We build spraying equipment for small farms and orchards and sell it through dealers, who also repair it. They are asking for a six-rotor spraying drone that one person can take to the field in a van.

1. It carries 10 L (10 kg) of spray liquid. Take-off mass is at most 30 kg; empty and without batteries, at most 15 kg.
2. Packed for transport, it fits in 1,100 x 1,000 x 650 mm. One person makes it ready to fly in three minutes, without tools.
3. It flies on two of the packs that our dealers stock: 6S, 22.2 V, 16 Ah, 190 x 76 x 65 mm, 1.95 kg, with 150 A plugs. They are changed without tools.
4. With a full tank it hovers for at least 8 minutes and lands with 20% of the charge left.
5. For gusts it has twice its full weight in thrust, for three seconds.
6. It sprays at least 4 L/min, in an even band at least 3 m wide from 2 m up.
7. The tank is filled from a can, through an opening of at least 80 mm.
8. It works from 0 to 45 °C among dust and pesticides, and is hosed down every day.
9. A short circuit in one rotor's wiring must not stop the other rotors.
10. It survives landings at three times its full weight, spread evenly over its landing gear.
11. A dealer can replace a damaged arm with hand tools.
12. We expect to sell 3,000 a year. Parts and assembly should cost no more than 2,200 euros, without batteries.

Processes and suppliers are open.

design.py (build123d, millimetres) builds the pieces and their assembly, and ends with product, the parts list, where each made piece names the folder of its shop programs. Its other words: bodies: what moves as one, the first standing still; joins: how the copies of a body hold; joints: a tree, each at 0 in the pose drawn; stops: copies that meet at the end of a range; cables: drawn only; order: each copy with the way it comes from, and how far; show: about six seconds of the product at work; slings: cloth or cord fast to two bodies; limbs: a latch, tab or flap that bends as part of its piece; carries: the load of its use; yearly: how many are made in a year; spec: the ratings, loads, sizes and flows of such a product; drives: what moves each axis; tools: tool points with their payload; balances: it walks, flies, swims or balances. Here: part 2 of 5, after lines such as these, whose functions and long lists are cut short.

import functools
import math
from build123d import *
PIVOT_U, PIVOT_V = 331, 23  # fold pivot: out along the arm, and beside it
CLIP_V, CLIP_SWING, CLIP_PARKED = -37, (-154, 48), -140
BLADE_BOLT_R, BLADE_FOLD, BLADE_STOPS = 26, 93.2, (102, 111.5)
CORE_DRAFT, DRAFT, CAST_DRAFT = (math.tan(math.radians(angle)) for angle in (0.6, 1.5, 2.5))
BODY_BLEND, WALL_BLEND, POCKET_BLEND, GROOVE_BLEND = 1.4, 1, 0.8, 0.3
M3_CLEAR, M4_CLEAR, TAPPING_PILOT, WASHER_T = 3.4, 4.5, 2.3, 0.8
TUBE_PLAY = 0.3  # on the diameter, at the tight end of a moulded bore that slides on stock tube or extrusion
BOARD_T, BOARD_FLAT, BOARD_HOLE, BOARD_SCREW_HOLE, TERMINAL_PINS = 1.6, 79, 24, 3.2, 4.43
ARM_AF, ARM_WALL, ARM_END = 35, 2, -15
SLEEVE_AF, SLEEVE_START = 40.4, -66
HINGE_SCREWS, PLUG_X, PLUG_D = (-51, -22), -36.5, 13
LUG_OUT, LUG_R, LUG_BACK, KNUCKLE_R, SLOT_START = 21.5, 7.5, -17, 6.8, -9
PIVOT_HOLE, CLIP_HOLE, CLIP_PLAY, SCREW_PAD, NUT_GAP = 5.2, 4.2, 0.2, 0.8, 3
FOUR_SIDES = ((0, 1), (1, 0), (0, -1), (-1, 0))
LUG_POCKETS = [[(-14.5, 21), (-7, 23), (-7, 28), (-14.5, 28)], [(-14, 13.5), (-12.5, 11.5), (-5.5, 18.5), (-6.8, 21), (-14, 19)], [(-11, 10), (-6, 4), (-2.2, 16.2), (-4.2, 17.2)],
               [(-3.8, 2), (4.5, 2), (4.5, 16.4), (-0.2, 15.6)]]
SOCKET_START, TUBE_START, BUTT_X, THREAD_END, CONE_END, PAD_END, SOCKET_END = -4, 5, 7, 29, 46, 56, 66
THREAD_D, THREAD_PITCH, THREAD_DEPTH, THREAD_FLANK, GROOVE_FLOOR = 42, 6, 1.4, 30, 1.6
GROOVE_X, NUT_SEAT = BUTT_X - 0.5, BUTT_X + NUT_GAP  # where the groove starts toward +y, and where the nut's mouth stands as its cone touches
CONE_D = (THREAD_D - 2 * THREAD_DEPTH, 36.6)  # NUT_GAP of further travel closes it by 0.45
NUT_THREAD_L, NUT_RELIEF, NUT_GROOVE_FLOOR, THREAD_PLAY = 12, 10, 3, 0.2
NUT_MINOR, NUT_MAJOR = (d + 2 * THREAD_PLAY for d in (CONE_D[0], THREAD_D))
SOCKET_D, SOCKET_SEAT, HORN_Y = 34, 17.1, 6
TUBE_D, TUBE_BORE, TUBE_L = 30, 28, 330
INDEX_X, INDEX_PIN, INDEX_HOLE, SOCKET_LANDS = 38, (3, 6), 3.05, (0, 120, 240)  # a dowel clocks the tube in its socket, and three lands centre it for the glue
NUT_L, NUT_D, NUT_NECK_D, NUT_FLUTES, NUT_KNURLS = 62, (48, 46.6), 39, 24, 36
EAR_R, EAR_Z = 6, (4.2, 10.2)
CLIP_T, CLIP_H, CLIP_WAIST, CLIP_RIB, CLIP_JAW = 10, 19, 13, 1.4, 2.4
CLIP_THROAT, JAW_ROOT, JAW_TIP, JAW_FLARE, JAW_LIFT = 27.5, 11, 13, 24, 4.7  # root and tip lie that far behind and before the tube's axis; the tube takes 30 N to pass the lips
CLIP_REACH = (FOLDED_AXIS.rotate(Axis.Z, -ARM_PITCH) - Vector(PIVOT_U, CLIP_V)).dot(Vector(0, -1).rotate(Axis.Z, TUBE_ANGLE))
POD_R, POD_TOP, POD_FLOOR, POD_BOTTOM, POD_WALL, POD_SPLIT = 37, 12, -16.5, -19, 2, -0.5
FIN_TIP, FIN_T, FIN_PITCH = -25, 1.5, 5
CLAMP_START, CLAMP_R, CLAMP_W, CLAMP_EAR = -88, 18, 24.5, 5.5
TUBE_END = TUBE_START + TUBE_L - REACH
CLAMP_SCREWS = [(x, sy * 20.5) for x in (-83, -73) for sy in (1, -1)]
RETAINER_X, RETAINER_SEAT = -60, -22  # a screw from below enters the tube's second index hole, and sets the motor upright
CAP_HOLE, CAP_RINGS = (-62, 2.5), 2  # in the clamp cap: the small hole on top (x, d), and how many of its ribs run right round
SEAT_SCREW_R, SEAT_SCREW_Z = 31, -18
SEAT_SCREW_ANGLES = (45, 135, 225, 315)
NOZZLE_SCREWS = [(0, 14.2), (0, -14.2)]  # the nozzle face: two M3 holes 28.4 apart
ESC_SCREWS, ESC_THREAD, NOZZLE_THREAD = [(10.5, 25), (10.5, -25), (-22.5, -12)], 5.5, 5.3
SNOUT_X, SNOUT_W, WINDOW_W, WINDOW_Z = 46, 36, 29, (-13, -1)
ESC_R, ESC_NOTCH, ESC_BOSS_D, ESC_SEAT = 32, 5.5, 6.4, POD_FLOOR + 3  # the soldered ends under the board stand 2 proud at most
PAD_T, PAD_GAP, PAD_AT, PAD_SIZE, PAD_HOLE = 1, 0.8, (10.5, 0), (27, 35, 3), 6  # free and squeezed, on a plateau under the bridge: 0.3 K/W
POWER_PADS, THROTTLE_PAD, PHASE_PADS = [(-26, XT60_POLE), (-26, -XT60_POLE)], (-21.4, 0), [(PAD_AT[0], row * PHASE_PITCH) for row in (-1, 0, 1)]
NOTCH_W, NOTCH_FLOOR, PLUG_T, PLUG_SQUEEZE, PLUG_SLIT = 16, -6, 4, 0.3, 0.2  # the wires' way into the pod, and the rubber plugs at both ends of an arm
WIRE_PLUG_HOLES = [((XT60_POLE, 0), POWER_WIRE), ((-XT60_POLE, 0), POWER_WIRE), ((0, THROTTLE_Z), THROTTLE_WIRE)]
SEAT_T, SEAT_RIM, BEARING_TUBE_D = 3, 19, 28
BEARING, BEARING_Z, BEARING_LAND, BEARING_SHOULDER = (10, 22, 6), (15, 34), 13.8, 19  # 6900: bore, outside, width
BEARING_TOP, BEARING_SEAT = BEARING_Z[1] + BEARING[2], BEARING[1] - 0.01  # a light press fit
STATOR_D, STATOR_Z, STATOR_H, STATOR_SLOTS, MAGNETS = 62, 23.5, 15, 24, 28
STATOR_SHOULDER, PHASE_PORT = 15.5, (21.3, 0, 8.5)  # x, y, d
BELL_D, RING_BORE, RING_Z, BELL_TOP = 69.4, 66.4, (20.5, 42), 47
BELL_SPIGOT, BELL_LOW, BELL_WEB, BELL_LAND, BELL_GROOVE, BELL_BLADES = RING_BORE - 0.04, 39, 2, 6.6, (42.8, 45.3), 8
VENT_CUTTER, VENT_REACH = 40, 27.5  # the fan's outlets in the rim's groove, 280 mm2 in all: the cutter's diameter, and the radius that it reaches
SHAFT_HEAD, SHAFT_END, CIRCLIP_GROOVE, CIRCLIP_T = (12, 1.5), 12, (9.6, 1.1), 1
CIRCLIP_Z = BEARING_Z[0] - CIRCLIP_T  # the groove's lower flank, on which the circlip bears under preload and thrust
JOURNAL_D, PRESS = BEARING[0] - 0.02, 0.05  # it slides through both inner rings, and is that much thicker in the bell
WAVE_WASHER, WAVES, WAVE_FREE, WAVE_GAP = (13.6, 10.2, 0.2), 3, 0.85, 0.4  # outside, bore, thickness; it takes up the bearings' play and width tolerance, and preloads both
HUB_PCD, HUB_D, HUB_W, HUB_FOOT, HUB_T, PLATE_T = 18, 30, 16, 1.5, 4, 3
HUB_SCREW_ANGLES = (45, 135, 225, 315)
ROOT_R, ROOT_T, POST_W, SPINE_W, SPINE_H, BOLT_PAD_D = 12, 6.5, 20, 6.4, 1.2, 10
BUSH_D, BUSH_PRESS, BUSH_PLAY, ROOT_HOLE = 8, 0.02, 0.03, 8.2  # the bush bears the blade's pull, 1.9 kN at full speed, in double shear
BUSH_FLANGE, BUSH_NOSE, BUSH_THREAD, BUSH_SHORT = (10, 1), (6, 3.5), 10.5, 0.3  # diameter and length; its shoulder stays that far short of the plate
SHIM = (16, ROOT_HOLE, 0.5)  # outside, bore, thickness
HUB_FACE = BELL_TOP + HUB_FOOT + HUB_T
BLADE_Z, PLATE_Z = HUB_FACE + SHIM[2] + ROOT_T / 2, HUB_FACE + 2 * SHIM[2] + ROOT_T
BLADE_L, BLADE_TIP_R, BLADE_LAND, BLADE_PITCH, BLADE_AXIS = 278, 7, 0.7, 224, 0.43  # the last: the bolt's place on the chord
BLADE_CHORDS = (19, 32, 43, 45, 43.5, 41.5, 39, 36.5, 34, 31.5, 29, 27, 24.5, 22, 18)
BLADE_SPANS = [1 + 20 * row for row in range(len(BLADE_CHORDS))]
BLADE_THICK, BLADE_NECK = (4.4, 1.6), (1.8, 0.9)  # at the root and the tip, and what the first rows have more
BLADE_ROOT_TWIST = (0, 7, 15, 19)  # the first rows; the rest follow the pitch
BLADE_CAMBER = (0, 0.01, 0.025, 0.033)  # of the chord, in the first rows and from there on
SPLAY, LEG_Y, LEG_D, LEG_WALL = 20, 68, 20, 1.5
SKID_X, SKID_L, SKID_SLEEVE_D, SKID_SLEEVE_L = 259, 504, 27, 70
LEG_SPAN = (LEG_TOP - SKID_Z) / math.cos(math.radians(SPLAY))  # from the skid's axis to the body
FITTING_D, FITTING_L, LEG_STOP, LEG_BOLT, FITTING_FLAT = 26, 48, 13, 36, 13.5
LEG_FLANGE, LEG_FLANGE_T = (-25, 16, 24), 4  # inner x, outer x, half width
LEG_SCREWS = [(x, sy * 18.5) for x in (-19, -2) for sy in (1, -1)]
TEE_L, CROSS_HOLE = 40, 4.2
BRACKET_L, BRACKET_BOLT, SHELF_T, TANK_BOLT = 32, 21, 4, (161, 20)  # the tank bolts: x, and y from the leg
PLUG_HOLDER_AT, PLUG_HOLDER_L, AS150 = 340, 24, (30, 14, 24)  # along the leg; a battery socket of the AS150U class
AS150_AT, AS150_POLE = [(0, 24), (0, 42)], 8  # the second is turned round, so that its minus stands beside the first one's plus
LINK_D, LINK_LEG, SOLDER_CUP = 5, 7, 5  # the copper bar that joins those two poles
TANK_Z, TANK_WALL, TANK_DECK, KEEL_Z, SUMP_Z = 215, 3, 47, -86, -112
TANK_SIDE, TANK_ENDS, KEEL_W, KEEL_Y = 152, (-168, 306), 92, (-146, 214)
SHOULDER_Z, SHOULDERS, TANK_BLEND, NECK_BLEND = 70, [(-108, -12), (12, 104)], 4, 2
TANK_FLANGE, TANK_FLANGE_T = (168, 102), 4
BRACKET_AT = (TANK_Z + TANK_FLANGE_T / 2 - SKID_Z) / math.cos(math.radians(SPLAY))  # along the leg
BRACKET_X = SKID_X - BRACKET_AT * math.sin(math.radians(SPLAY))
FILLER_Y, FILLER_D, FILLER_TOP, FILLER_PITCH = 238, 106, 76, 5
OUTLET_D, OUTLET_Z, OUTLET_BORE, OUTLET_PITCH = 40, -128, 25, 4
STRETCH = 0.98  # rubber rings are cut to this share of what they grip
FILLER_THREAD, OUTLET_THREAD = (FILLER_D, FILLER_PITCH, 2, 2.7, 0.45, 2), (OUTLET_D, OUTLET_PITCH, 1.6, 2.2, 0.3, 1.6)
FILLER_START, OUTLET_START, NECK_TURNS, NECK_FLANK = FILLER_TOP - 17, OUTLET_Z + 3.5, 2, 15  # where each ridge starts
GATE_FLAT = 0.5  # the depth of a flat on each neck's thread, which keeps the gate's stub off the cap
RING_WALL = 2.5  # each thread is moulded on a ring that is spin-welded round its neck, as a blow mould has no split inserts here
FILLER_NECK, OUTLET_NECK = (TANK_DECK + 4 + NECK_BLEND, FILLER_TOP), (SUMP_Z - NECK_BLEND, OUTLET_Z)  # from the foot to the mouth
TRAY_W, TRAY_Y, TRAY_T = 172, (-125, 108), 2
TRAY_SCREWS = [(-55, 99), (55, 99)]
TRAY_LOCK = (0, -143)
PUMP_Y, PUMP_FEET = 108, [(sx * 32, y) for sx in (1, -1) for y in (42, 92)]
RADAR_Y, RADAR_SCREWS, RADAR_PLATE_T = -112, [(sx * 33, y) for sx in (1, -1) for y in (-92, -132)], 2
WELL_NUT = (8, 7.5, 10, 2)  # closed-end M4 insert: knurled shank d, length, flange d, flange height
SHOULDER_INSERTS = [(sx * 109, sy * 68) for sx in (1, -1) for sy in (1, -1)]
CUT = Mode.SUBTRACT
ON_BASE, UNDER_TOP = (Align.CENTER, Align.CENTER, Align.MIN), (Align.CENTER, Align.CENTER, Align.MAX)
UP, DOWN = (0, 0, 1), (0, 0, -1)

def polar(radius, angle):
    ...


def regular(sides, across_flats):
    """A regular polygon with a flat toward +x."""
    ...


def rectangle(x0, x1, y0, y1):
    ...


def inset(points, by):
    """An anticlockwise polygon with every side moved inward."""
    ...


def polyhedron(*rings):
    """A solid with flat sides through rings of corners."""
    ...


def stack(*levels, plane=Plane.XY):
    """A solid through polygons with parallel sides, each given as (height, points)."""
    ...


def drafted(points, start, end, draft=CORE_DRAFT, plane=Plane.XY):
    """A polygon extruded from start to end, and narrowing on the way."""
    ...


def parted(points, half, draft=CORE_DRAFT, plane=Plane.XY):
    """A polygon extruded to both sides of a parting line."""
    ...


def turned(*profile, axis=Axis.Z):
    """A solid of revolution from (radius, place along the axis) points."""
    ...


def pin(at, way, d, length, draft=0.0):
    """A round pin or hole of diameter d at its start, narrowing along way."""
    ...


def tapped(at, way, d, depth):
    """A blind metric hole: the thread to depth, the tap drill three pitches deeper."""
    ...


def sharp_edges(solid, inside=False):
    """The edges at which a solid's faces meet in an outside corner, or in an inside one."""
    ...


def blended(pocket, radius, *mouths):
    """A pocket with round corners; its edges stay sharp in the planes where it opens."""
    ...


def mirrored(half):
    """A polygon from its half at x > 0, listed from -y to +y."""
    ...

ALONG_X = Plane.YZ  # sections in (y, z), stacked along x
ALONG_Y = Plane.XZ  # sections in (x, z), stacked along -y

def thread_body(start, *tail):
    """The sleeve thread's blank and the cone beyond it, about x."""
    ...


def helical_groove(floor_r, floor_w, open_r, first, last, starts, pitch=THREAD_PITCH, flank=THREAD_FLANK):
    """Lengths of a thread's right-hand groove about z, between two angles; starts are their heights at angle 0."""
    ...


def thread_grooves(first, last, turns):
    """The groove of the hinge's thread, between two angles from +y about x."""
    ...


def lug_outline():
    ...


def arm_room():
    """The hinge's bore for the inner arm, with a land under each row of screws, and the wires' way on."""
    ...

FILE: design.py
def back_pockets():
    """Pockets that lighten the wall between the pivot's lugs; they open toward +y."""
    round_bore = drafted(regular(8, SLEEVE_AF - 1.4), LUG_BACK, SLOT_START, 0, ALONG_X)
    pockets = [drafted(rectangle(LUG_BACK + 2.2, SLOT_START - 2.2, *sorted((side * low, side * high))), -PIVOT_V - LUG_R, -9, DRAFT, ALONG_Y) - round_bore
               for side in (1, -1) for low, high in ((1.5, 10.5), (12.5, 18.5))]
    return [blended(pocket, POCKET_BLEND, ALONG_Y.offset(-PIVOT_V - LUG_R)) for pocket in pockets]


def hinge_holes():
    """The holes for the pivot and the clip, as (y, d, half their length)."""
    return (PIVOT_V, PIVOT_HOLE, LUG_OUT), (CLIP_V, CLIP_HOLE, EAR_Z[1])


@functools.cache
def fixed_hinge_moulding():
    """A sleeve over the inner arm, with the pivot's lugs, the clip's ears and a threaded U-shaped shell."""
    side_face, neck = CLIP_V + EAR_R + 1.5, THREAD_D / 2 - THREAD_DEPTH - 0.1
    with BuildPart() as shell:
        add(thread_body(BUTT_X - 1, (0, CONE_END)))
        add(thread_grooves(60, 300, range(4)), mode=CUT)
        add(turned((neck, 0), (neck, NUT_SEAT - 1), (neck + 3, NUT_SEAT + 1), (neck + 3, 0), axis=Axis.X), mode=CUT)  # the thread's relief, with room for a blend
        add(drafted(rectangle(0, 2 * CONE_END, HORN_Y, THREAD_D), -THREAD_D, THREAD_D, 0), mode=CUT)
    with BuildPart() as hinge:
        add(drafted(regular(8, SLEEVE_AF), SLEEVE_START, BUTT_X - 1, 0, ALONG_X))
        add(parted(lug_outline(), LUG_OUT))
        fillet(sharp_edges(hinge.part, inside=True), POCKET_BLEND)
        add(shell.part)
        fillet(hinge.edges(Select.NEW), BODY_BLEND)
        for side in (1, -1):
            with BuildSketch(Plane.XY.offset(side * EAR_Z[0])):
                with Locations((0, CLIP_V)):
                    Circle(EAR_R - 0.2)
                    Rectangle(2 * EAR_R - 0.4, EAR_R + 2.5, align=(Align.CENTER, Align.MIN))
            extrude(amount=side * (EAR_Z[1] - EAR_Z[0]), taper=0.6)
            add(pin((PLUG_X, 0, side * (SLEEVE_AF / 2 - 1)), (0, 0, side), PLUG_D, 2.2, DRAFT))
            add([pin((x, side * (SLEEVE_AF / 2 - 1), 0), (0, side, 0), 8, 1 + SCREW_PAD, DRAFT) for x in HINGE_SCREWS])
            deep = drafted(rectangle(-3.4, BUTT_X - 2.6, side_face + 2.6, -7), side * LUG_OUT, side * 1.3, DRAFT) - pin((SLOT_START, 0, 0), (1, 0, 0), 2 * SOCKET_SEAT + 5, CONE_END)
            for pocket in (deep, *[drafted(corners, side * LUG_OUT, side * (LUG_OUT - 1.3), DRAFT) for corners in LUG_POCKETS]):
                add(blended(pocket, POCKET_BLEND, Plane.XY.offset(side * LUG_OUT)), mode=CUT)
        add(arm_room(), mode=CUT)
        add(u_slot(SOCKET_SEAT, SLOT_START, CONE_END + 1), mode=CUT)
        add(back_pockets(), mode=CUT)
        add([pin((x, y * ARM_AF / 2, z * ARM_AF / 2), (0, y, z), M3_CLEAR, 5) for x in HINGE_SCREWS for y, z in FOUR_SIDES], mode=CUT)
    return hinge.part


def make_fixed_hinge():
    with BuildPart() as hinge:
        add(fixed_hinge_moulding())
        add([pin((0, y, -half), UP, d, 2 * half) for y, d, half in hinge_holes()], mode=CUT)
    return hinge.part


def u_slot(half, start, end):
    """A round-bottomed slot along x that opens toward +y."""
    mouth, top = half + CORE_DRAFT * 2 * THREAD_D, 2 * THREAD_D
    outline = Wire([Edge.make_three_point_arc((start, 0, half), (start, -half, 0), (start, 0, -half)),
                    *Wire.make_polygon([(start, 0, -half), (start, top, -mouth), (start, top, mouth), (start, 0, half)], close=False).edges()])
    return Solid.extrude(Face(outline), (end - start, 0, 0))


@functools.cache
def tube_socket_moulding():
    """The hinge's moving half: a bush on the tube, with the rest of the thread and the knuckle."""
    r, seat, half = SOCKET_D / 2, TUBE_D / 2 + 0.05, SOCKET_D / 2 - 0.3
    bore = seat + 0.05
    mouth = bore + 0.9 * CORE_DRAFT * (SOCKET_END - TUBE_START)
    with BuildPart() as pad:
        add(thread_body(BUTT_X, (r - 0.3, PAD_END), (0, PAD_END)))
        add(thread_grooves(-70, 70, range(4)), mode=CUT)
        add(drafted(rectangle(HORN_Y + 0.3, THREAD_D, -half, half), 0, SOCKET_END, 0, ALONG_X), mode=Mode.INTERSECT)
    with BuildPart() as socket:
        add(turned((0, SOCKET_START), (r - 0.6, SOCKET_START), (r, 0), (r, SOCKET_END - 5), (r - 0.5, SOCKET_END), (0, SOCKET_END), axis=Axis.X))
        add(pad.part)
        add([pin((0, PIVOT_V, 0), (0, 0, side), 2 * KNUCKLE_R, SOCKET_SEAT, CORE_DRAFT) for side in (1, -1)])
        add(parted(rectangle(-3, 3, 5, PIVOT_V), 15.5))
        add(turned((0, SOCKET_START), (TUBE_BORE / 2 + 0.5, SOCKET_START), (TUBE_BORE / 2, TUBE_START), (bore, TUBE_START), (mouth, SOCKET_END), (0, SOCKET_END), axis=Axis.X), mode=CUT)
        for angle in SOCKET_LANDS:
            add(Rot(angle, 0, 0) * polyhedron(*[[(x, y, z) for y, z in rectangle(seat, r - 0.8, -half_w, half_w)] for x, half_w in ((TUBE_START, 1.8), (SOCKET_END - 3, 1))]))
        add([pin((0, PIVOT_V, 0), (0, 0, side), PIVOT_HOLE, SOCKET_SEAT, -CORE_DRAFT) for side in (1, -1)], mode=CUT)
    return socket.part


def make_tube_socket():
    with BuildPart() as socket:
        add(tube_socket_moulding())
        add(pin((INDEX_X, 0, 0), (0, 1, 0), INDEX_PIN[0] + 0.03, THREAD_D), mode=CUT)
    return socket.part


def sleeve_nut_bore(relief=True):
    """The nut's inside as (radius, z): the thread's minor diameter, its relief, the cone, and the neck that rides on the tube."""
    minor, major, neck, cone_start = NUT_MINOR / 2, NUT_MAJOR / 2, TUBE_D / 2 + 0.15, NUT_THREAD_L + NUT_RELIEF
    slope = (CONE_D[0] - CONE_D[1]) / 2 / (CONE_END - THREAD_END)
    cone = CONE_D[0] / 2 - slope * (NUT_SEAT + cone_start - THREAD_END)
    threaded = [(major, 0), (minor, major - minor), (minor, NUT_THREAD_L), (major, NUT_THREAD_L), (major, cone_start)] if relief else [(major, 0), (minor - 0.1, major - minor + 0.1)]
    return [*threaded, (cone, cone_start), (CONE_D[1] / 2, CONE_END - NUT_SEAT), (SOCKET_D / 2 + 0.6, PAD_END - NUT_SEAT), (SOCKET_D / 2 + 0.2, NUT_L - 2.5), (neck, NUT_L - 2.5), (neck, NUT_L)]


def sleeve_nut_form(relief=True):
    mouth, shoulder, neck = NUT_D[0] / 2, NUT_D[1] / 2, NUT_NECK_D / 2
    with BuildPart() as nut:
        add(turned(*sleeve_nut_bore(relief), (neck - 1, NUT_L), (neck - 0.1, NUT_L - 1), (neck + 0.6, NUT_L - 10), (shoulder, NUT_L - 24), (mouth, 0)))
        with PolarLocations(0, NUT_FLUTES):
            add(polyhedron(*[[(x, y, z) for x, y in rectangle(floor, mouth + 1, -w, w)] for z, floor, w in ((4, mouth - 0.7, 1), (NUT_L - 14, shoulder - 1.3, 1.5))]), mode=CUT)
        with PolarLocations(0, NUT_KNURLS):
            add(drafted(rectangle(neck - 0.5, neck + 1, -0.7, 0.7), NUT_L, NUT_L - 8), mode=CUT)
    return nut.part


@functools.cache
def make_sleeve_nut():
    """z runs from the nut's mouth toward the motor. The thread is chased, as no core is screwed out here, and so has a relief"""
    first = GROOVE_X + THREAD_PITCH / 2 - NUT_SEAT
    with BuildPart() as nut:
        add(sleeve_nut_form())
        for half in (-200, -20):
            add(helical_groove(NUT_MAJOR / 2 - 0.01, NUT_GROOVE_FLOOR, NUT_MINOR / 2 - 0.3, half, half + 180, [first + turn * THREAD_PITCH for turn in range(3)]), mode=CUT)
        add(helical_groove(NUT_MAJOR / 2 - 0.01, NUT_GROOVE_FLOOR, NUT_MINOR / 2 - 0.3, 160, 340, [first + 2 * THREAD_PITCH]), mode=CUT)
    return nut.part


def clip_pin(way, length):
    return pin((0, 0, 0), way, CLIP_HOLE, length, -CORE_DRAFT)


@functools.cache
def make_clip():
    """A waisted, ribbed leaf on its bolt, reaching along x to a C whose two lips close round the neighbour's folded tube."""
    r, throat = TUBE_D / 2 + 0.05, CLIP_THROAT / 2
    outer, lip_x = r + CLIP_JAW, math.sqrt(r * r - throat * throat)
    tip = throat + (JAW_TIP - lip_x) * math.tan(math.radians(JAW_FLARE))
    about_tube = lambda x, z: (CLIP_REACH + x, z)
    root, crown, back = about_tube(-JAW_ROOT, math.sqrt(outer ** 2 - JAW_ROOT ** 2)), about_tube(0, outer), about_tube(*polar(outer, 70))
    with BuildSketch() as outline:
        with BuildLine():
            Polyline(root, (CLIP_REACH / 2, CLIP_WAIST), (2 * EAR_R + 2, CLIP_H), (4, CLIP_H), (4, 0), about_tube(-r, 0))
            RadiusArc(about_tube(-r, 0), about_tube(lip_x, throat), r)
            Polyline(about_tube(lip_x, throat), about_tube(JAW_TIP, tip), about_tube(JAW_TIP - 0.6, tip + 2), back)
            ThreePointArc(back, crown, root)
        make_face()
        mirror(about=Plane.XZ)
    with BuildSketch() as cells:
        Polygon(*[(x, side * (z - CLIP_RIB)) for side in (1, -1) for x, z in [root, (CLIP_REACH / 2, CLIP_WAIST), (2 * EAR_R + 2, CLIP_H), (EAR_R + 2, CLIP_H)][::side]], align=None)
        for fan in (-1, 0, 1):  # ribs that fan out toward the bolt
            Polygon(*[(x, fan * z + side * CLIP_RIB / 2) for side in (1, -1) for x, z in [(EAR_R, CLIP_H / 2), (CLIP_REACH - r, CLIP_WAIST / 3)][::side]], align=None, mode=CUT)
        for ring in range(4):  # and ribs that follow the C
            radius = outer + (CLIP_REACH - outer - EAR_R) * ring / 4
            add(Pos(CLIP_REACH, 0) * Face(Wire.make_circle(radius + CLIP_RIB / 2), [Wire.make_circle(radius - CLIP_RIB / 2)] if ring else []), mode=CUT)
    with BuildSketch() as jaw_cells:
        with Locations(about_tube(0, 0)):
            Circle(outer - 0.7)
            Circle(r + 0.7, mode=CUT)
        Polygon(about_tube(0, 0), about_tube(*polar(2 * r, 72)), about_tube(*polar(2 * r, 126)), align=None, mode=Mode.INTERSECT)
        with Locations(about_tube(0, 0)), PolarLocations(r, 2, 90, 36):
            Rectangle(r, 1, mode=CUT)
        mirror(about=Plane.XZ)
    face = ALONG_Y.offset(CLIP_T / 2)
    pockets = [blended(extrude(face * cell, amount=depth, dir=(0, 1, 0), taper=1), radius, face)
               for sketch, depth, radius in ((cells, CLIP_T / 2 - 1, POCKET_BLEND), (jaw_cells, 0.6, GROOVE_BLEND)) for cell in sketch.faces()]
    with BuildPart() as clip:
        for side in (1, -1):
            extrude(ALONG_Y * outline.sketch, amount=CLIP_T / 2, dir=(0, side, 0), taper=0.6)
        add(pin((0, 0, -CLIP_H), UP, 2 * EAR_R, 2 * CLIP_H))
        for side in (1, -1):
            add(drafted(rectangle(-EAR_R - 1, EAR_R + 0.8, -EAR_R - 1, EAR_R + 1), side * (EAR_Z[0] - CLIP_PLAY), side * EAR_Z[1], 0), mode=CUT)
        add([clip_pin(way, CLIP_H + 1) for way in (UP, DOWN)], mode=CUT)
        for low, high in ((-CLIP_H, -EAR_Z[1]), (CLIP_PLAY - EAR_Z[0], EAR_Z[0] - CLIP_PLAY), (EAR_Z[1], CLIP_H)):  # the three knuckles are cored too
            core = drafted(rectangle(EAR_R - 2, EAR_R + 0.8, low + CLIP_RIB, high - CLIP_RIB), EAR_R, 1, plane=ALONG_Y)
            pockets.append(blended(core, POCKET_BLEND, ALONG_Y.offset(EAR_R)))
        add([*pockets, *[pocket.mirror(ALONG_Y) for pocket in pockets]], mode=CUT)
    return clip.part


# ======================================================================= Motor pod

def pad_outline():
    """The thermal pad and its plateau, open round the phase wires' soldered ends."""
    with BuildSketch() as outline:
        with Locations(PAD_AT):
            RectangleRounded(*PAD_SIZE)
        with Locations(*PHASE_PADS):
            Circle(PAD_HOLE / 2, mode=CUT)
    return outline.sketch


def pod_room():
    """The controller's well, less the posts that the motor seat's screws pass, the bosses that the board lies on, and the plateau that cools it."""
    r = POD_R - POD_WALL
    with BuildPart() as well:
        add(pin((0, 0, POD_TOP), DOWN, 2 * r, POD_TOP - POD_FLOOR, CAST_DRAFT))
        add([pin((*polar(SEAT_SCREW_R, angle), POD_TOP), DOWN, 7, POD_TOP - POD_FLOOR, -DRAFT) for angle in SEAT_SCREW_ANGLES], mode=CUT)
        add([Rot(0, 0, angle) * drafted(rectangle(SEAT_SCREW_R, POD_R, -3.6, 3.6), POD_TOP, POD_FLOOR, -DRAFT) for angle in SEAT_SCREW_ANGLES], mode=CUT)
        add([pin((x, y, ESC_SEAT), DOWN, ESC_BOSS_D, ESC_SEAT - POD_FLOOR, -CAST_DRAFT) for x, y in ESC_SCREWS], mode=CUT)
        with BuildSketch(Plane.XY.offset(ESC_SEAT - PAD_GAP)):
            add(pad_outline())
        extrude(amount=POD_FLOOR - ESC_SEAT + PAD_GAP, taper=-2.5, mode=CUT)
    return well.part


def wire_notch():
    return drafted(rectangle(-POD_R - 2, -POD_R + 6, -NOTCH_W / 2, NOTCH_W / 2), POD_TOP, NOTCH_FLOOR, CAST_DRAFT)


def lens_tunnel():
    return drafted(rectangle(-WINDOW_W / 2, WINDOW_W / 2, *WINDOW_Z), SNOUT_X, POD_R - 9, CAST_DRAFT, ALONG_X)


def clamp_flange(side):
    """The flat of the tube clamp, above (side 1) or below the split."""
    face = -side * POD_SPLIT
    return drafted(rectangle(CLAMP_START, -68 if side > 0 else -POD_R + 9, -CLAMP_W, CLAMP_W), face, face + side * CLAMP_EAR, DRAFT if side > 0 else CORE_DRAFT)


@functools.cache
def pod_casting():
    """The finned tub of the speed controller, with the lower half of the tube clamp and the light's snout."""
    fins_x = range(POD_R - 7, CLAMP_START + 1, -FIN_PITCH)
    with BuildPart() as pod:
        add(turned((0, POD_BOTTOM), (POD_R - 1.4, POD_BOTTOM), (POD_R - 0.2, POD_BOTTOM + 1.2), (POD_R + 0.3, POD_SPLIT), (POD_R, POD_TOP), (0, POD_TOP)))
        add(turned((0, CLAMP_START + 0.3), (CLAMP_R, CLAMP_START + 0.3), (CLAMP_R, 9 - POD_R), (0, 9 - POD_R), axis=Axis.X)
            & drafted(rectangle(CLAMP_START + 0.3, 0, -POD_R, POD_R), POD_SPLIT, FIN_TIP, CAST_DRAFT))
        add(clamp_flange(-1))
        add(stack((POD_BOTTOM + 3, inset(snout_plan(), 0.5)), (POD_SPLIT, snout_plan()), (WINDOW_Z[1] + 3, inset(snout_plan(), 0.1))))
        add(polyhedron(*[[(POD_R - 7, y, 1), (SNOUT_X - 1, y, 1), (SNOUT_X - 1, y, 2), (POD_R - 7, y, POD_TOP - 1)] for y in (1 - SNOUT_W / 2, SNOUT_W / 2 - 1)]))
        for x in fins_x:
            if x < 7 - POD_R:
                add(neck_fin(x, CLAMP_W - 10 if x > -POD_R else CLAMP_W - 1 if x > -66 else CLAMP_R + 0.4))
                continue
            by_screw = abs(abs(x) - polar(SEAT_SCREW_R, SEAT_SCREW_ANGLES[0])[0]) < FIN_PITCH
            half = 17 if by_screw else math.sqrt((POD_R - 2.5) ** 2 - (abs(x) + 1) ** 2)
            add(drafted(rectangle(x - FIN_T / 2, x + FIN_T / 2, -half, half), FIN_TIP, POD_BOTTOM + 1, -DRAFT))
        add([pin((x, y, POD_BOTTOM), DOWN, 9.6, POD_BOTTOM - FIN_TIP, CAST_DRAFT) for x, y in NOZZLE_SCREWS + ESC_SCREWS])
        add(pin((RETAINER_X, 0, -TUBE_D / 2), DOWN, 7.5, -RETAINER_SEAT - TUBE_D / 2, CAST_DRAFT))
        add(pod_room(), mode=CUT)
        add([wire_notch(), lens_tunnel(), tube_bed()], mode=CUT)
        add([pin((*polar(SEAT_SCREW_R, angle), FIN_TIP), UP, 7.2, SEAT_SCREW_Z - FIN_TIP, CAST_DRAFT) for angle in SEAT_SCREW_ANGLES], mode=CUT)
    return pod.part


def make_pod():
    with BuildPart() as pod:
        add(pod_casting())
        add([pin((*polar(SEAT_SCREW_R, angle), SEAT_SCREW_Z), UP, M3_CLEAR, POD_TOP - SEAT_SCREW_Z) for angle in SEAT_SCREW_ANGLES], mode=CUT)
        add([pin((x, y, POD_SPLIT), DOWN, 3, CLAMP_EAR) for x, y in CLAMP_SCREWS], mode=CUT)
        add(pin((RETAINER_X, 0, RETAINER_SEAT), UP, 3, -RETAINER_SEAT), mode=CUT)
        add([tapped((x, y, FIN_TIP), UP, 3, NOZZLE_THREAD) for x, y in NOZZLE_SCREWS] + [tapped((x, y, ESC_SEAT), DOWN, 3, ESC_THREAD) for x, y in ESC_SCREWS], mode=CUT)
    return pod.part


def snout_plan():
    return rectangle(POD_R - 9, SNOUT_X, -SNOUT_W / 2, SNOUT_W / 2)


def neck_fin(x, half):
    """A cooling fin round the underside of the tube clamp."""
    low, high = FIN_TIP + 3, -CLAMP_EAR
    outline = [(-half, high), (-half + 0.6, low + 8), (-9, low), (9, low), (half - 0.6, low + 8), (half, high)]
    return polyhedron(*[[(x + side * (FIN_T / 2 + DRAFT * (z - low)), y, z) for y, z in outline] for side in (-1, 1)])


def tube_bed():
    """The half round that the tube lies in, up to its stop."""
    with BuildPart() as bed:
        add(pin((CLAMP_START - 1, 0, 0), (1, 0, 0), TUBE_D, TUBE_END - CLAMP_START + 1))
        add(drafted(rectangle(CLAMP_START - 1, TUBE_END, -TUBE_D / 2, TUBE_D / 2), 0, CLAMP_R, -DRAFT))
    return bed.part


@functools.cache
def make_clamp_cap():
    """The upper half of the tube clamp, ribbed along both flanks."""
    end, face = -POD_R - 0.6, -POD_SPLIT
    with BuildPart() as cap:
        add(pin((CLAMP_START, 0, 0), (1, 0, 0), 2 * CLAMP_R - 0.6, end - CLAMP_START) & drafted(rectangle(CLAMP_START + 0.3, end, -POD_R, POD_R), face, CLAMP_R, CAST_DRAFT))
        add(clamp_flange(1))
        add(drafted(rectangle(-69, end, -CLAMP_W + 2, CLAMP_W - 2), face, face + 2, CAST_DRAFT))
        ribs_x = range(-65, int(end) - 1, FIN_PITCH)
        for x in ribs_x:
            crown = [polar(CLAMP_R + 2, angle) for angle in (45, 63, 81)] if x in ribs_x[-CAP_RINGS:] else [(12, 12.5)]
            outline = mirrored([(CLAMP_W - 2.5, face + 1), (CLAMP_W - 3, 7), *crown])
            add(polyhedron(*[[(x + side * (FIN_T / 2 + DRAFT * (crown[-1][1] - z)), y, z) for y, z in outline] for side in (-1, 1)]))
        add(pin((CAP_HOLE[0], 0, TUBE_D / 2 - 1), UP, CAP_HOLE[1], CLAMP_R, -CAST_DRAFT), mode=CUT)
        add(pin((CLAMP_START - 1, 0, 0), (1, 0, 0), TUBE_D, -CLAMP_START), mode=CUT)
        add([pin((x, y, face), UP, M3_CLEAR, CLAMP_EAR, -CAST_DRAFT) for x, y in CLAMP_SCREWS], mode=CUT)
        add([pin((x, y, face + CLAMP_EAR), UP, 6, CLAMP_R, -CAST_DRAFT) for x, y in CLAMP_SCREWS], mode=CUT)
    return cap.part


def make_lens():
    """The navigation light's window: a hollow plug for the pod's snout; z runs outward from the snout's face."""
    height = WINDOW_Z[1] - WINDOW_Z[0]
    window = rectangle(-WINDOW_W / 2, WINDOW_W / 2, -height / 2, height / 2)
    with BuildPart() as lens:
        add(stack((0, inset(window, -1.5)), (1.5, inset(window, -1.4)), (3, window)))
        add(drafted(inset(window, 0.05), 0, -4, CAST_DRAFT))
        add(blended(drafted(inset(window, 1.8), -4, 1.2, DRAFT), WALL_BLEND, Plane.XY.offset(-4)), mode=CUT)
    return lens.part


def make_esc_board():
    with BuildPart() as board:
        with BuildSketch():
            Circle(ESC_R)
            with PolarLocations(ESC_R, len(SEAT_SCREW_ANGLES), SEAT_SCREW_ANGLES[0]):
                Circle(ESC_NOTCH, mode=CUT)
            for places, d in ((ESC_SCREWS, BOARD_SCREW_HOLE), (POWER_PADS + PHASE_PADS, 3)):
                with Locations(*places):
                    Circle(d / 2, mode=CUT)
        extrude(amount=BOARD_T)
    return board.part


def make_wire_plug():
    """Stops the tube's end and fills the pod's notch, and grips the three wires there; z = 0 at the tube's end, y is up."""
    top, low = NOTCH_W / 2 + PLUG_SQUEEZE, NOTCH_W / 2 + PLUG_SQUEEZE - CAST_DRAFT * (POD_TOP - NOTCH_FLOOR)
    r = TUBE_BORE / 2 + PLUG_SQUEEZE
    with BuildPart() as plug:
        add(turned((0, -PLUG_T), (r - 0.6, -PLUG_T), (r - 0.05, 1 - PLUG_T), (r, 0), (0, 0)))
        add(drafted(mirrored([(low, NOTCH_FLOOR - PLUG_SQUEEZE), (top, POD_TOP - 1), (top - 1, POD_TOP + PLUG_SQUEEZE)]), 0, PLUG_T, DRAFT))
        add([pin((*at, -PLUG_T), UP, d, 2 * PLUG_T) for at, d in WIRE_PLUG_HOLES], mode=CUT)
    return plug.part


def make_thermal_pad():
    with BuildPart() as pad:
        extrude(pad_outline(), amount=PAD_T)
    return pad.part

def motor_seat_form(stock=0.0):
    """The motor seat as a solid of revolution; with stock, as it is cast."""
    tube, seat, land = BEARING_TUBE_D / 2 + stock, BEARING_SEAT / 2 - stock, BEARING_SHOULDER / 2
    floor, low, high = POD_TOP + SEAT_T, BEARING_Z[0] + BEARING[2], BEARING_Z[1]
    lean = CAST_DRAFT * bool(stock)
    lead = 0.4 * (not stock)
    return turned((seat + lead, POD_TOP - stock), (POD_R + stock, POD_TOP - stock), (POD_R + stock - 7 * lean, SEAT_RIM - 1), (POD_R - 1, SEAT_RIM), (SEAT_SCREW_R - 3.5, SEAT_RIM),
                  (SEAT_SCREW_R - 4.5, floor), (STATOR_SHOULDER + 0.6, floor), (STATOR_SHOULDER, STATOR_Z + stock), (tube + 8 * lean, STATOR_Z + stock),
                  (tube, BEARING_TOP - 0.5), (tube - 0.5, BEARING_TOP + stock), (seat + lead, BEARING_TOP + stock), (seat, BEARING_TOP - 0.4), (seat - 5 * lean, high + stock),
                  (land, high + stock), (land - 0.3, (low + high) / 2), (land, low - stock), (seat - 8 * lean, low - stock), (seat, POD_TOP + 0.4))


def make_motor_seat():
    """The lid of the pod: it carries the stator on a tube that holds both bearings."""
    with BuildPart() as seat:
        add(motor_seat_form())
        add(pin((*PHASE_PORT[:2], POD_TOP), UP, PHASE_PORT[2], SEAT_T), mode=CUT)
        add([pin((*polar(SEAT_SCREW_R, angle), POD_TOP), UP, 3, SEAT_RIM - POD_TOP) for angle in SEAT_SCREW_ANGLES], mode=CUT)
    return seat.part


def bell_form(stock=0.0):
    """The bell's plate with the blades of its cooling fan; with stock, as it is cast."""
    bore, r, spigot, web = BEARING[0] / 2, BELL_D / 2, BELL_SPIGOT / 2, BELL_TOP - BELL_WEB
    if stock:
        rim = [(bore - stock - 0.4, BELL_TOP + stock), (r + stock, BELL_TOP + stock), (r + stock - 0.3, RING_Z[1] - stock), (spigot + stock, RING_Z[1] - stock - 0.4),
               (spigot + stock - 0.1, BELL_LOW - stock), (spigot - 1.9, BELL_LOW - stock)]
    else:
        rim = [(bore, BELL_TOP - 0.3), (bore + 0.3, BELL_TOP), (r - 0.8, BELL_TOP), (r, BELL_TOP - 0.8), (r, BELL_GROOVE[1]), (r - 1.2, BELL_GROOVE[1]), (r - 1.2, BELL_GROOVE[0]),
               (r, BELL_GROOVE[0]), (r, RING_Z[1]), (spigot, RING_Z[1]), (spigot, BELL_LOW + 0.4), (spigot - 0.4, BELL_LOW), (spigot - 2, BELL_LOW)]
    land = BEARING_TOP + WAVE_GAP
    boss = [(BELL_LAND + 0.2, BEARING_TOP + 0.8), (BELL_LAND - stock / 4, land - stock), (bore - stock, land - stock)]
    with BuildPart() as bell:
        add(turned(*rim, (spigot - 3, web), (14, web), (12.5, BEARING_TOP + 0.8), *boss))
        with PolarLocations(0, BELL_BLADES):
            add(drafted(rectangle(12.5, spigot - 1.5, -0.9, 0.9), web, web - 3.4, 2 * CAST_DRAFT))
    return bell.part


def make_bell():
    with BuildPart() as bell:
        add(bell_form())
        with Locations((0, 0, BELL_GROOVE[0])), PolarLocations(VENT_REACH + VENT_CUTTER / 2, BELL_BLADES, 180 / BELL_BLADES):
            Cylinder(VENT_CUTTER / 2, BELL_GROOVE[1] - BELL_GROOVE[0], align=ON_BASE, mode=CUT)
        with Locations((0, 0, BELL_TOP)):
            with PolarLocations(HUB_PCD / 2, len(HUB_SCREW_ANGLES), HUB_SCREW_ANGLES[0]):
                Hole(1.5)
    return bell.part


def shaft_profile():
    """The shaft's outline as (radius, z), from its lower end; it is PRESS larger inside the bell."""
    r, groove, head = JOURNAL_D / 2, CIRCLIP_GROOVE[0] / 2, SHAFT_HEAD[0] / 2
    return [(r - 0.5, SHAFT_END), (r, SHAFT_END + 0.5), (r, CIRCLIP_Z), (groove, CIRCLIP_Z), (groove, CIRCLIP_Z + CIRCLIP_GROOVE[1]), (r, CIRCLIP_Z + CIRCLIP_GROOVE[1]),
            (r, BEARING_TOP + 0.1), (r + PRESS / 2, BEARING_TOP + WAVE_GAP), (r + PRESS / 2, BELL_TOP), (head, BELL_TOP), (head, BELL_TOP + SHAFT_HEAD[1] - 0.4), (head - 0.4, BELL_TOP + SHAFT_HEAD[1])]


def make_shaft():
    with BuildPart() as shaft:
        add(turned((0, SHAFT_END), *shaft_profile(), (0, BELL_TOP + SHAFT_HEAD[1])))
    return shaft.part


# ======================================================================= Propeller

def hub_bar():
    """The outline of hub and hub plate: a bar with a round end at each blade bolt, wider round the four screws."""
    with BuildSketch() as bar:
        SlotCenterToCenter(2 * BLADE_BOLT_R, HUB_W)
        RectangleRounded(POST_W + 2, POST_W + 1, 2)
    return bar.sketch


def hub_casting():
    """The lower hub plate with the post between the blade roots; z = 0 on the bell."""
    top, post, half = HUB_FOOT + HUB_T, PLATE_Z - BELL_TOP, POST_W / 2
    with BuildPart() as hub:
        extrude(Pos(0, 0, HUB_FOOT) * hub_bar(), amount=HUB_T, taper=2.5)
        add(turned((0, 0), (HUB_D / 2 - 0.1, 0), (HUB_D / 2, HUB_FOOT), (HUB_D / 2 - 0.2, top), (0, top)))
        add(drafted(rectangle(-half, half, -half, half), top, post, CAST_DRAFT))
        add(pin((0, 0, post), DOWN, 12, post - top, CAST_DRAFT), mode=CUT)
        add(pin((0, 0, 0), UP, SHAFT_HEAD[0] + 0.25, SHAFT_HEAD[1] + 0.5, CAST_DRAFT), mode=CUT)
    return hub.part


def make_hub():
    with BuildPart() as hub:
        add(hub_casting())
        with PolarLocations(HUB_PCD / 2, len(HUB_SCREW_ANGLES), HUB_SCREW_ANGLES[0]):
            Hole(M3_CLEAR / 2)
        with PolarLocations(BLADE_BOLT_R, 2):
            Hole(BUSH_D / 2)
    return hub.part


def hub_plate_casting():
    """The upper bar, with a raised spine that ends in a round pad at each blade bolt."""
    with BuildPart() as plate:
        extrude(hub_bar(), amount=PLATE_T, taper=2.5)
        with BuildSketch(Plane.XY.offset(PLATE_T)):
            Rectangle(2 * BLADE_BOLT_R, SPINE_W)
            with PolarLocations(BLADE_BOLT_R, 2):
                Circle(BOLT_PAD_D / 2)
        extrude(amount=SPINE_H, taper=10)
        add([pin((*polar(HUB_PCD / 2, angle), 0), UP, M3_CLEAR, PLATE_T, -CAST_DRAFT) for angle in HUB_SCREW_ANGLES], mode=CUT)
    return plate.part


def make_hub_plate():
    with BuildPart() as plate:
        add(hub_plate_casting())
        with PolarLocations(BLADE_BOLT_R, 2):
            Hole(BUSH_NOSE[0] / 2)
    return plate.part


def bush_profile():
    """The bush's outline as (radius, z), from its nose down to its flange; z = 0 on the hub's face."""
    (flange, flange_t), (nose, nose_l) = BUSH_FLANGE, BUSH_NOSE
    gap, tip, journal, shank = PLATE_Z - HUB_FACE, (nose - BUSH_PLAY) / 2, (BUSH_D - BUSH_PLAY) / 2, (BUSH_D + BUSH_PRESS) / 2
    return [(tip - 0.3, gap + nose_l), (tip, gap + nose_l - 0.3), (tip, gap - BUSH_SHORT), (journal - 0.3, gap - BUSH_SHORT), (journal, gap - BUSH_SHORT - 0.3), (journal, 0), (shank, -0.4),
            (shank, -HUB_T), (flange / 2, -HUB_T), (flange / 2, -HUB_T - flange_t)]


def make_blade_bush():
    """Pressed into the hub from below. The blade bolt screws into it, and draws the plate down its nose until the root is gripped between its shims."""
    outline = bush_profile()
    top, bottom = outline[0][1], outline[-1][1]
    with BuildPart() as bush:
        add(turned(*outline, (1.65, bottom), (1.65, top - BUSH_THREAD), (2, top - BUSH_THREAD), (2, top)))
    return bush.part


def make_blade_shim():
    return make_flat_ring(*SHIM)


def blade_twist(row):
    if row < len(BLADE_ROOT_TWIST):
        return BLADE_ROOT_TWIST[row]
    return math.degrees(math.atan(BLADE_PITCH / (2 * math.pi * (BLADE_SPANS[row] + BLADE_BOLT_R))))


def blade_camber(row):
    return BLADE_CHORDS[row] * BLADE_CAMBER[min(row, len(BLADE_CAMBER) - 1)]


def blade_plane(row):
    """A blade section's plane: x along the chord toward the leading edge."""
    return Plane((BLADE_SPANS[row], 0, 0), x_dir=(0, *polar(1, blade_twist(row))), z_dir=(1, 0, 0))


def blade_section(row):
    """A cambered four-digit aerofoil with a land at its trailing edge."""
    chord, thick = BLADE_CHORDS[row], BLADE_THICK[0] + (BLADE_THICK[1] - BLADE_THICK[0]) * (BLADE_SPANS[row] / BLADE_L) ** 1.3
    thick += BLADE_NECK[row] if row < len(BLADE_NECK) else 0
    points = []
    for k in range(-8, 9):
        s = (k / 8) ** 2
        half = 5 * (thick - BLADE_LAND * 0.3) * (0.2969 * s ** 0.5 - 0.126 * s - 0.3516 * s ** 2 + 0.2843 * s ** 3 - 0.1036 * s ** 4) + BLADE_LAND / 2 * s
        points.append((chord * (BLADE_AXIS - s), 4 * blade_camber(row) * s * (1 - s) + math.copysign(half, k)))
    return blade_plane(row) * Wire([Edge.make_spline(points, parameters=list(range(len(points)))), Edge.make_line(points[-1], points[0])])


@functools.cache
def make_blade_ccw():
    """x runs from the bolt to the tip; the leading edge is toward +y."""
    with BuildPart() as blade:
        add(Solid.make_loft([blade_section(row) for row in range(len(BLADE_CHORDS))]))
        with BuildSketch():  # rounds the tip
            with Locations((BLADE_L, (BLADE_AXIS - 0.5) * BLADE_CHORDS[-1])):
                Rectangle(2 * BLADE_TIP_R, 4 * BLADE_TIP_R)
                RectangleRounded(4 * BLADE_TIP_R, BLADE_CHORDS[-1] + 3, BLADE_TIP_R + 2, align=(Align.MAX, Align.CENTER), mode=CUT)
        extrude(amount=ROOT_T, both=True, mode=CUT)
        add(turned((0, -ROOT_T / 2), (ROOT_R - 0.15, -ROOT_T / 2), (ROOT_R, 0), (ROOT_R - 0.15, ROOT_T / 2), (0, ROOT_T / 2), axis=Axis((0, 0, 0), UP)).rotate(Axis.Z, 180))
        Cylinder(ROOT_HOLE / 2, ROOT_T, mode=CUT)
    return blade.part


def make_blade_cw():
    with BuildPart() as blade:
        add(mirror(make_blade_ccw(), about=Plane.XZ, mode=Mode.PRIVATE))
    return blade.part


# ======================================================================= Landing gear
# Fittings on a leg have z along the leg, pointing up, and x pointing outward.

LEVEL = Rot(0, SPLAY, 0)  # the aircraft's axes, as a leg sees them


def tube(d, wall, length):
    return pin((0, 0, 0), UP, d, length) - pin((0, 0, 0), UP, d - 2 * wall, length)


def leg_holes():
    """Cross holes as (z from the skid's axis, direction)."""
    return [(LEG_BOLT, (1, 0, 0)), (BRACKET_AT + BRACKET_BOLT, (0, 1, 0)), (LEG_SPAN - LEG_BOLT, (0, 1, 0))]


def cross_hole(z, way):
    return pin(Vector(0, 0, z) - Vector(way) * FITTING_D, way, CROSS_HOLE, 2 * FITTING_D)


def make_leg():
    with BuildPart() as leg:
        add(Pos(0, 0, LEG_STOP) * tube(LEG_D, LEG_WALL, LEG_SPAN - 2 * LEG_STOP))
        add([cross_hole(z, way) for z, way in leg_holes()], mode=CUT)
    return leg.part


def make_skid():
    with BuildPart() as skid:
        add(Pos(0, 0, -SKID_L / 2) * tube(LEG_D, LEG_WALL, SKID_L))
        add([cross_hole(side * LEG_Y, (1, 0, 0)) for side in (1, -1)], mode=CUT)
    return skid.part


def make_skid_sleeve():
    """A rubber shoe on the skid's end; z runs inward from its closed end."""
    r, bore, end = SKID_SLEEVE_D / 2, STRETCH * LEG_D / 2 - 0.05, 3
    grooves = [point for z in (8, SKID_SLEEVE_L - 16, SKID_SLEEVE_L - 8) for point in ((r, z - 1), (r - 0.5, z), (r, z + 1))]
    with BuildPart() as sleeve:
        add(turned((0, 0), (r - 2, 0), (r, 2), *grooves, (r, SKID_SLEEVE_L - 3), (r - 2, SKID_SLEEVE_L), (bore + 0.5, SKID_SLEEVE_L), (bore, SKID_SLEEVE_L - 1), (bore, end), (0, end)))
    return sleeve.part


def leg_bore(start, end):
    """A drafted bore for a leg, snug at start."""
    return pin((0, 0, start), (0, 0, math.copysign(1, end - start)), LEG_D + TUBE_PLAY, abs(end - start), -CORE_DRAFT)


def bolt_flats(start, bolt):
    """Two ribs along a fitting, that end in flats for a cross bolt along y."""
    end = bolt + math.copysign(5, bolt - start)
    lean = CORE_DRAFT * abs(bolt - start)
    return drafted(rectangle(-4.6 - lean, 4.6 + lean, -FITTING_FLAT - lean, FITTING_FLAT + lean), start, end)


def leg_socket_moulding():
    """A flange under the body with a socket for the leg; the origin lies on the flange's top."""
    inner, outer, half = LEG_FLANGE
    plan = mirrored([(half, inner + 3), (half, outer - 9), (half - 10, outer)])
    plan = [(x, -y) for y, x in [(3 - half, inner), (half - 3, inner), *plan]]
    corners = lambda points, z, shift: [(LEVEL * Pos(x + shift, y, z)).position for x, y in points]
    with BuildPart() as socket:
        add(polyhedron(corners(plan, 0, 0), corners(inset(plan, 0.2), -LEG_FLANGE_T, LEG_FLANGE_T * math.tan(math.radians(SPLAY)))))
        add([pin((0, 0, LEG_STOP), DOWN, FITTING_D + 0.8, FITTING_L + LEG_STOP, CORE_DRAFT), bolt_flats(LEG_STOP, -LEG_BOLT)])
        add(gusset(inner + 4))
        split(bisect_by=Plane(LEVEL), keep=Keep.BOTTOM)
        add([leg_bore(-LEG_STOP, -FITTING_L), pin((0, 0, -LEG_STOP), UP, LEG_D - 2 * LEG_WALL, 2 * LEG_STOP, CORE_DRAFT)], mode=CUT)
    return socket.part


def make_leg_socket():
    with BuildPart() as socket:
        add(leg_socket_moulding())
        add(cross_hole(-LEG_BOLT, (0, 1, 0)), mode=CUT)
        add([LEVEL * pin((x, y, 0), DOWN, M4_CLEAR, LEG_FLANGE_T) for x, y in LEG_SCREWS], mode=CUT)
    return socket.part


def gusset(reach):
    """A rib on a fitting's inner side, that runs down from its flange."""
    return stack((LEG_STOP, rectangle(reach - 4, -FITTING_D / 2 + 2, -1.5, 1.5)), (-28, rectangle(-FITTING_D / 2 + 0.8, -FITTING_D / 2 + 2, -1, 1)))


def tee_passage():
    return pin((0, 0, LEG_STOP), DOWN, LEG_D - 2 * LEG_WALL, LEG_STOP, CORE_DRAFT)


def make_skid_tee():
    """The skid runs along y through the origin."""
    with BuildPart() as tee:
        add(pin((0, -TEE_L / 2, 0), (0, 1, 0), FITTING_D, TEE_L))
        add(pin((0, 0, 0), UP, FITTING_D - 0.4, FITTING_L))
        add([pin((0, 0, z), (side, 0, 0), 10, FITTING_FLAT, DRAFT) for z in (0, LEG_BOLT) for side in (1, -1)])
        add([pin((0, 0, 0), (0, side, 0), LEG_D + TUBE_PLAY, TEE_L / 2, -CORE_DRAFT) for side in (1, -1)], mode=CUT)
        add([leg_bore(LEG_STOP, FITTING_L), tee_passage()], mode=CUT)
        add([cross_hole(z, (1, 0, 0)) for z in (0, LEG_BOLT)], mode=CUT)
    return tee.part


def tank_bracket_moulding():
    """A collar on the leg with a level shelf that the tank's flange hangs from; the origin lies on the shelf's underside."""
    reach, half = TANK_BOLT[0] - BRACKET_X - 6, TANK_BOLT[1] + 6.5
    plan = [(reach, -half), (reach + 13, -half), (0, -FITTING_D / 2 + 1), (0, FITTING_D / 2 - 1), (reach + 13, half), (reach, half)]
    corners = lambda points, z: [(LEVEL * Pos(x - z * math.tan(math.radians(SPLAY)), y, z)).position for x, y in points]
    with BuildPart() as bracket:
        add(polyhedron(corners(plan, 0), corners(inset(plan, 0.2), SHELF_T)))
        add([pin((0, 0, -LEG_STOP), UP, FITTING_D + 0.6, BRACKET_L + LEG_STOP, CORE_DRAFT), bolt_flats(-LEG_STOP, BRACKET_BOLT)])
        for y in (-9, 9):
            add(stack((4, rectangle(reach - 4, -5, y - 1.4, y + 1.4)), (BRACKET_L - 3, rectangle(-9, -6.5, y - 1, y + 1))))
        split(bisect_by=Plane(LEVEL), keep=Keep.TOP)
        add(leg_bore(BRACKET_L, -LEG_STOP), mode=CUT)
    return bracket.part


def make_tank_bracket():
    with BuildPart() as bracket:
        add(tank_bracket_moulding())
        add(cross_hole(BRACKET_BOLT, (0, 1, 0)), mode=CUT)
        add([LEVEL * pin((TANK_BOLT[0] - BRACKET_X, side * TANK_BOLT[1], 0), UP, M4_CLEAR, SHELF_T) for side in (1, -1)], mode=CUT)
    return bracket.part


def make_plug_holder():
    """A ring bonded on the leg, with a sleeve for each battery socket."""
    w, t = AS150[0] / 2 + 0.05, AS150[1] / 2 + 0.05
    with BuildPart() as holder:
        add(pin((0, 0, 0), UP, FITTING_D, PLUG_HOLDER_L, CORE_DRAFT))
        add(drafted(rectangle(-w - 2.8, w + 2.8, AS150_AT[0][1] - t - 2.8, AS150_AT[1][1] + t + 2.8), 0, PLUG_HOLDER_L))
        add(drafted(rectangle(-2, 2, LEG_D / 2, AS150_AT[0][1] - t), 0, PLUG_HOLDER_L))
        add(leg_bore(PLUG_HOLDER_L, 0), mode=CUT)
        add([drafted(rectangle(x - w, x + w, y - t, y + t), PLUG_HOLDER_L, 0, -CORE_DRAFT) for x, y in AS150_AT], mode=CUT)
    return holder.part


def make_series_link():
    """Joins the two batteries in series: a bar of 20 mm2, insulated but for the ends that are soldered, and a spot on top of its arch that is sealed once the tap is soldered on; z = 0 on the floors of their cups."""
    (_, near), (_, far) = AS150_AT
    with BuildPart() as link:
        with BuildLine() as way:
            Line((0, near, 0), (0, near, LINK_LEG))
            TangentArc((0, near, LINK_LEG), (0, far, LINK_LEG), tangent=UP)
            Line((0, far, LINK_LEG), (0, far, 0))
        with BuildSketch():
            with Locations((0, near)):
                Circle(LINK_D / 2)
        sweep(path=way.line)
    return link.part


# ======================================================================= Tank

def rounded_hull(planes, radius, wall):
    """A convex body inside planes and their mirror images, with round edges; wall moves its skin inward."""
    core = Solid.make_box(1000, 1000, 1000, Plane((-500, -500, -500)))
    for at, normal in planes:
        for side in (1, -1) if normal[0] else (1,):
            out = Vector(side * normal[0], *normal[1:]).normalized()
            core = core.split(Plane(Vector(side * at[0], *at[1:]) - out * radius, z_dir=out), Keep.BOTTOM)
    return core.offset_3d([], radius - wall, kind=Kind.ARC)


def tank_hulls():
    """Belly, prow and keel, as (planes, edge radius)."""
    side, front, back = TANK_SIDE, TANK_ENDS[0], TANK_ENDS[1]
    belly = [((0, 0, TANK_DECK), UP), ((0, 0, SUMP_Z), DOWN), ((side, 0, 0), (1, 0, 0.42)), ((side, 0, 0), (1, 0, -0.2)), ((side - 4, 0, -16), (1, 0, -1.25)),
             ((0, front, 0), (0, -1, 0.14)), ((0, front, 0), (0, -1, -0.14)), ((0, front + 4, -24), (0, -1, -1.6)),
             ((side, front + 52, 0), (1, -1, 0.45)), ((side, front + 52, 0), (1, -1, -0.7)),
             ((side, 112, 0), (1, 1, 0.55)), ((side, 112, 0), (1, 1, -0.9)), ((0, 185, -40), (0, 1, -2)), ((0, 185, 0), (0, 1, 0.1)), ((0, 185, 0), (0, 1, -0.1))]
    prow = [((0, 0, TANK_DECK + 4), UP), ((0, back, 0), (0, 1, 0.1)), ((0, back, 0), (0, 1, -0.1)), ((0, back, -16), (0, 1, -2.6)), ((0, 0, KEEL_Z + 22), DOWN),
            ((68, FILLER_Y, 0), (1, 0.12, 0.1)), ((68, FILLER_Y, 0), (1, 0.12, -0.3)), ((66, FILLER_Y + 32, 0), (1, 1, 0.14)), ((66, FILLER_Y + 32, 0), (1, 1, -0.4)),
            ((0, TRAY_Y[1] + 8, TANK_DECK), (0, -1, 0.3))]
    keel = [((0, 0, KEEL_Z), DOWN), ((0, 0, -12), UP), ((KEEL_W / 2, 0, KEEL_Z), (1, 0, -0.2)), ((0, KEEL_Y[0], KEEL_Z), (0, -1, -0.1)), ((0, KEEL_Y[1], KEEL_Z), (0, 1, -0.5))]
    return [(belly, 12), (prow, 12), (keel, 8)]


def shoulder(y0, y1, wall):
    """One of the humps beside the battery bay, on the +x side."""
    foot, radius = TRAY_W / 2 + TANK_BLEND + 1, 9
    core = polyhedron(*[[(x, y, z) for x, y in inset(rectangle(foot + 0.15 * (z - TANK_DECK), TANK_SIDE - 2 - 0.42 * z, y0 + 0.4 * (z - TANK_DECK), y1 - 0.4 * (z - TANK_DECK)), radius)]
                        for z in (TANK_DECK - 20, SHOULDER_Z - radius)])
    return core.offset_3d([], radius - wall, kind=Kind.ARC)


def ridge(neck, start):
    """A neck's right-hand thread about z, as half turns."""
    d, pitch, high, root, _, _ = neck
    flank = [(out, root / 2 - out * math.tan(math.radians(NECK_FLANK))) for out in (-0.5, high - 0.3)]
    outline = [*flank, (high, flank[1][1] - 0.35), (high, 0.35 - flank[1][1]), *[(out, -z) for out, z in reversed(flank)]]
    half_turn = Solid.sweep(Face(Wire.make_polygon([(d / 2 + out, 0, z) for out, z in outline])), Edge.make_helix(pitch, pitch / 2, d / 2), is_frenet=True)
    return [Pos(0, 0, start + n * pitch / 2) * Rot(0, 0, 180 * n) * half_turn for n in range(2 * NECK_TURNS)]


def neck_cone(d, foot, mouth, before=0, beyond=0):
    """A plain neck about z that narrows toward its mouth and fills the ring of a thread of diameter d; drawn on at both ends."""
    way = math.copysign(1, mouth - foot)
    return pin((0, 0, foot - way * before), (0, 0, way), d - 2 * RING_WALL + 2 * CORE_DRAFT * before, abs(mouth - foot) + before + beyond, CORE_DRAFT)


def thread_ring(neck, start, foot, mouth):
    with BuildPart() as ring:
        add(pin((0, 0, min(foot, mouth)), UP, neck[0], abs(mouth - foot)))
        add(ridge(neck, start))
        flat = GATE_FLAT - neck[2] - neck[0] / 2
        add(drafted([(flat - 2, -20), (flat + 20 * DRAFT, -20), (flat, 0), (flat + 20 * DRAFT, 20), (flat - 2, 20)], foot, mouth, 0), mode=CUT)
        add(neck_cone(neck[0], foot, mouth), mode=CUT)
    return ring.part


def make_filler_ring():
    return thread_ring(FILLER_THREAD, FILLER_START, *FILLER_NECK)


def make_outlet_ring():
    return thread_ring(OUTLET_THREAD, OUTLET_START, *OUTLET_NECK)


def groove_start(neck, start, side):
    """Where a cap's groove passes +x, so that the gasket holds its flank against the ridge; side is 1 for a cap on top."""
    _, _, high, root, play, floor = neck
    return start + side * ((floor - root) / 2 + (high + play) * math.tan(math.radians(NECK_FLANK)) - 0.02)


def cap_grooves(neck, start, low, high):
    """The groove of a cap's thread between two heights, as half turns."""
    d, pitch, depth, _, play, floor = neck
    halves = range(math.floor(2 * (low - start) / pitch) - 1, math.ceil(2 * (high - start) / pitch) + 1)
    return [helical_groove(d / 2 + depth + play, floor, d / 2, 180 * n, 180 * n + 180, [start], pitch, NECK_FLANK)[0] for n in halves]


def insert_pocket(at, way, wall):
    """The blind pocket of one of the tank's inserts, or with a wall the boss that closes round it."""
    r, depth, start, draft = WELL_NUT[0] / 2, WELL_NUT[1], Vector(at) - Vector(way), DRAFT if wall else 0
    with BuildPart() as pocket:
        add(pin(start, way, 2 * (r + wall + draft * depth / 2), depth + wall + 1, draft))
        if wall:
            fillet(pocket.edges().filter_by(GeomType.CIRCLE).sort_by(Axis(at, way))[-1], wall)
    return pocket.part


def tank_inserts():
    """Where the inserts stand, as (place, way in): for the battery plate, on the shoulders, and under the keel for pump and radars."""
    on_top = [((x, y, TANK_DECK), DOWN) for x, y in [*TRAY_SCREWS, TRAY_LOCK]] + [((x, y, SHOULDER_Z), DOWN) for x, y in SHOULDER_INSERTS]
    return on_top + [((x, y, KEEL_Z), UP) for x, y in [*[(x, PUMP_Y + y) for x, y in PUMP_FEET], *RADAR_SCREWS]]


@functools.cache
def tank_form(wall=0, dome=0):
    """The tank's outside, or with a wall the room inside it; dome is what is blown on above the filler and cut off."""
    belly, *bulges = [rounded_hull(planes, radius, wall) for planes, radius in tank_hulls()]
    humps = [shoulder(y0, y1, wall) for y0, y1 in SHOULDERS]
    necks = [Pos(0, FILLER_Y) * neck_cone(FILLER_D - 2 * wall, *FILLER_NECK, 12, dome), neck_cone(OUTLET_D - 2 * wall, *OUTLET_NECK, 10, -wall)]
    with BuildPart() as form:
        add(belly)
        for bulge, blend in [*[(bulge, TANK_BLEND) for bulge in (*bulges, *humps, *[hump.mirror(Plane.YZ) for hump in humps])], *[(neck, NECK_BLEND) for neck in necks]]:
            add(bulge)
            fillet(form.edges(Select.NEW), blend + wall)
        add([insert_pocket(at, way, wall) for at, way in tank_inserts()], mode=CUT)
        if not wall:
            with BuildSketch():
                RectangleRounded(2 * TANK_FLANGE[0], 2 * TANK_FLANGE[1], 10)
            extrude(amount=TANK_FLANGE_T / 2, both=True)
    return form.part
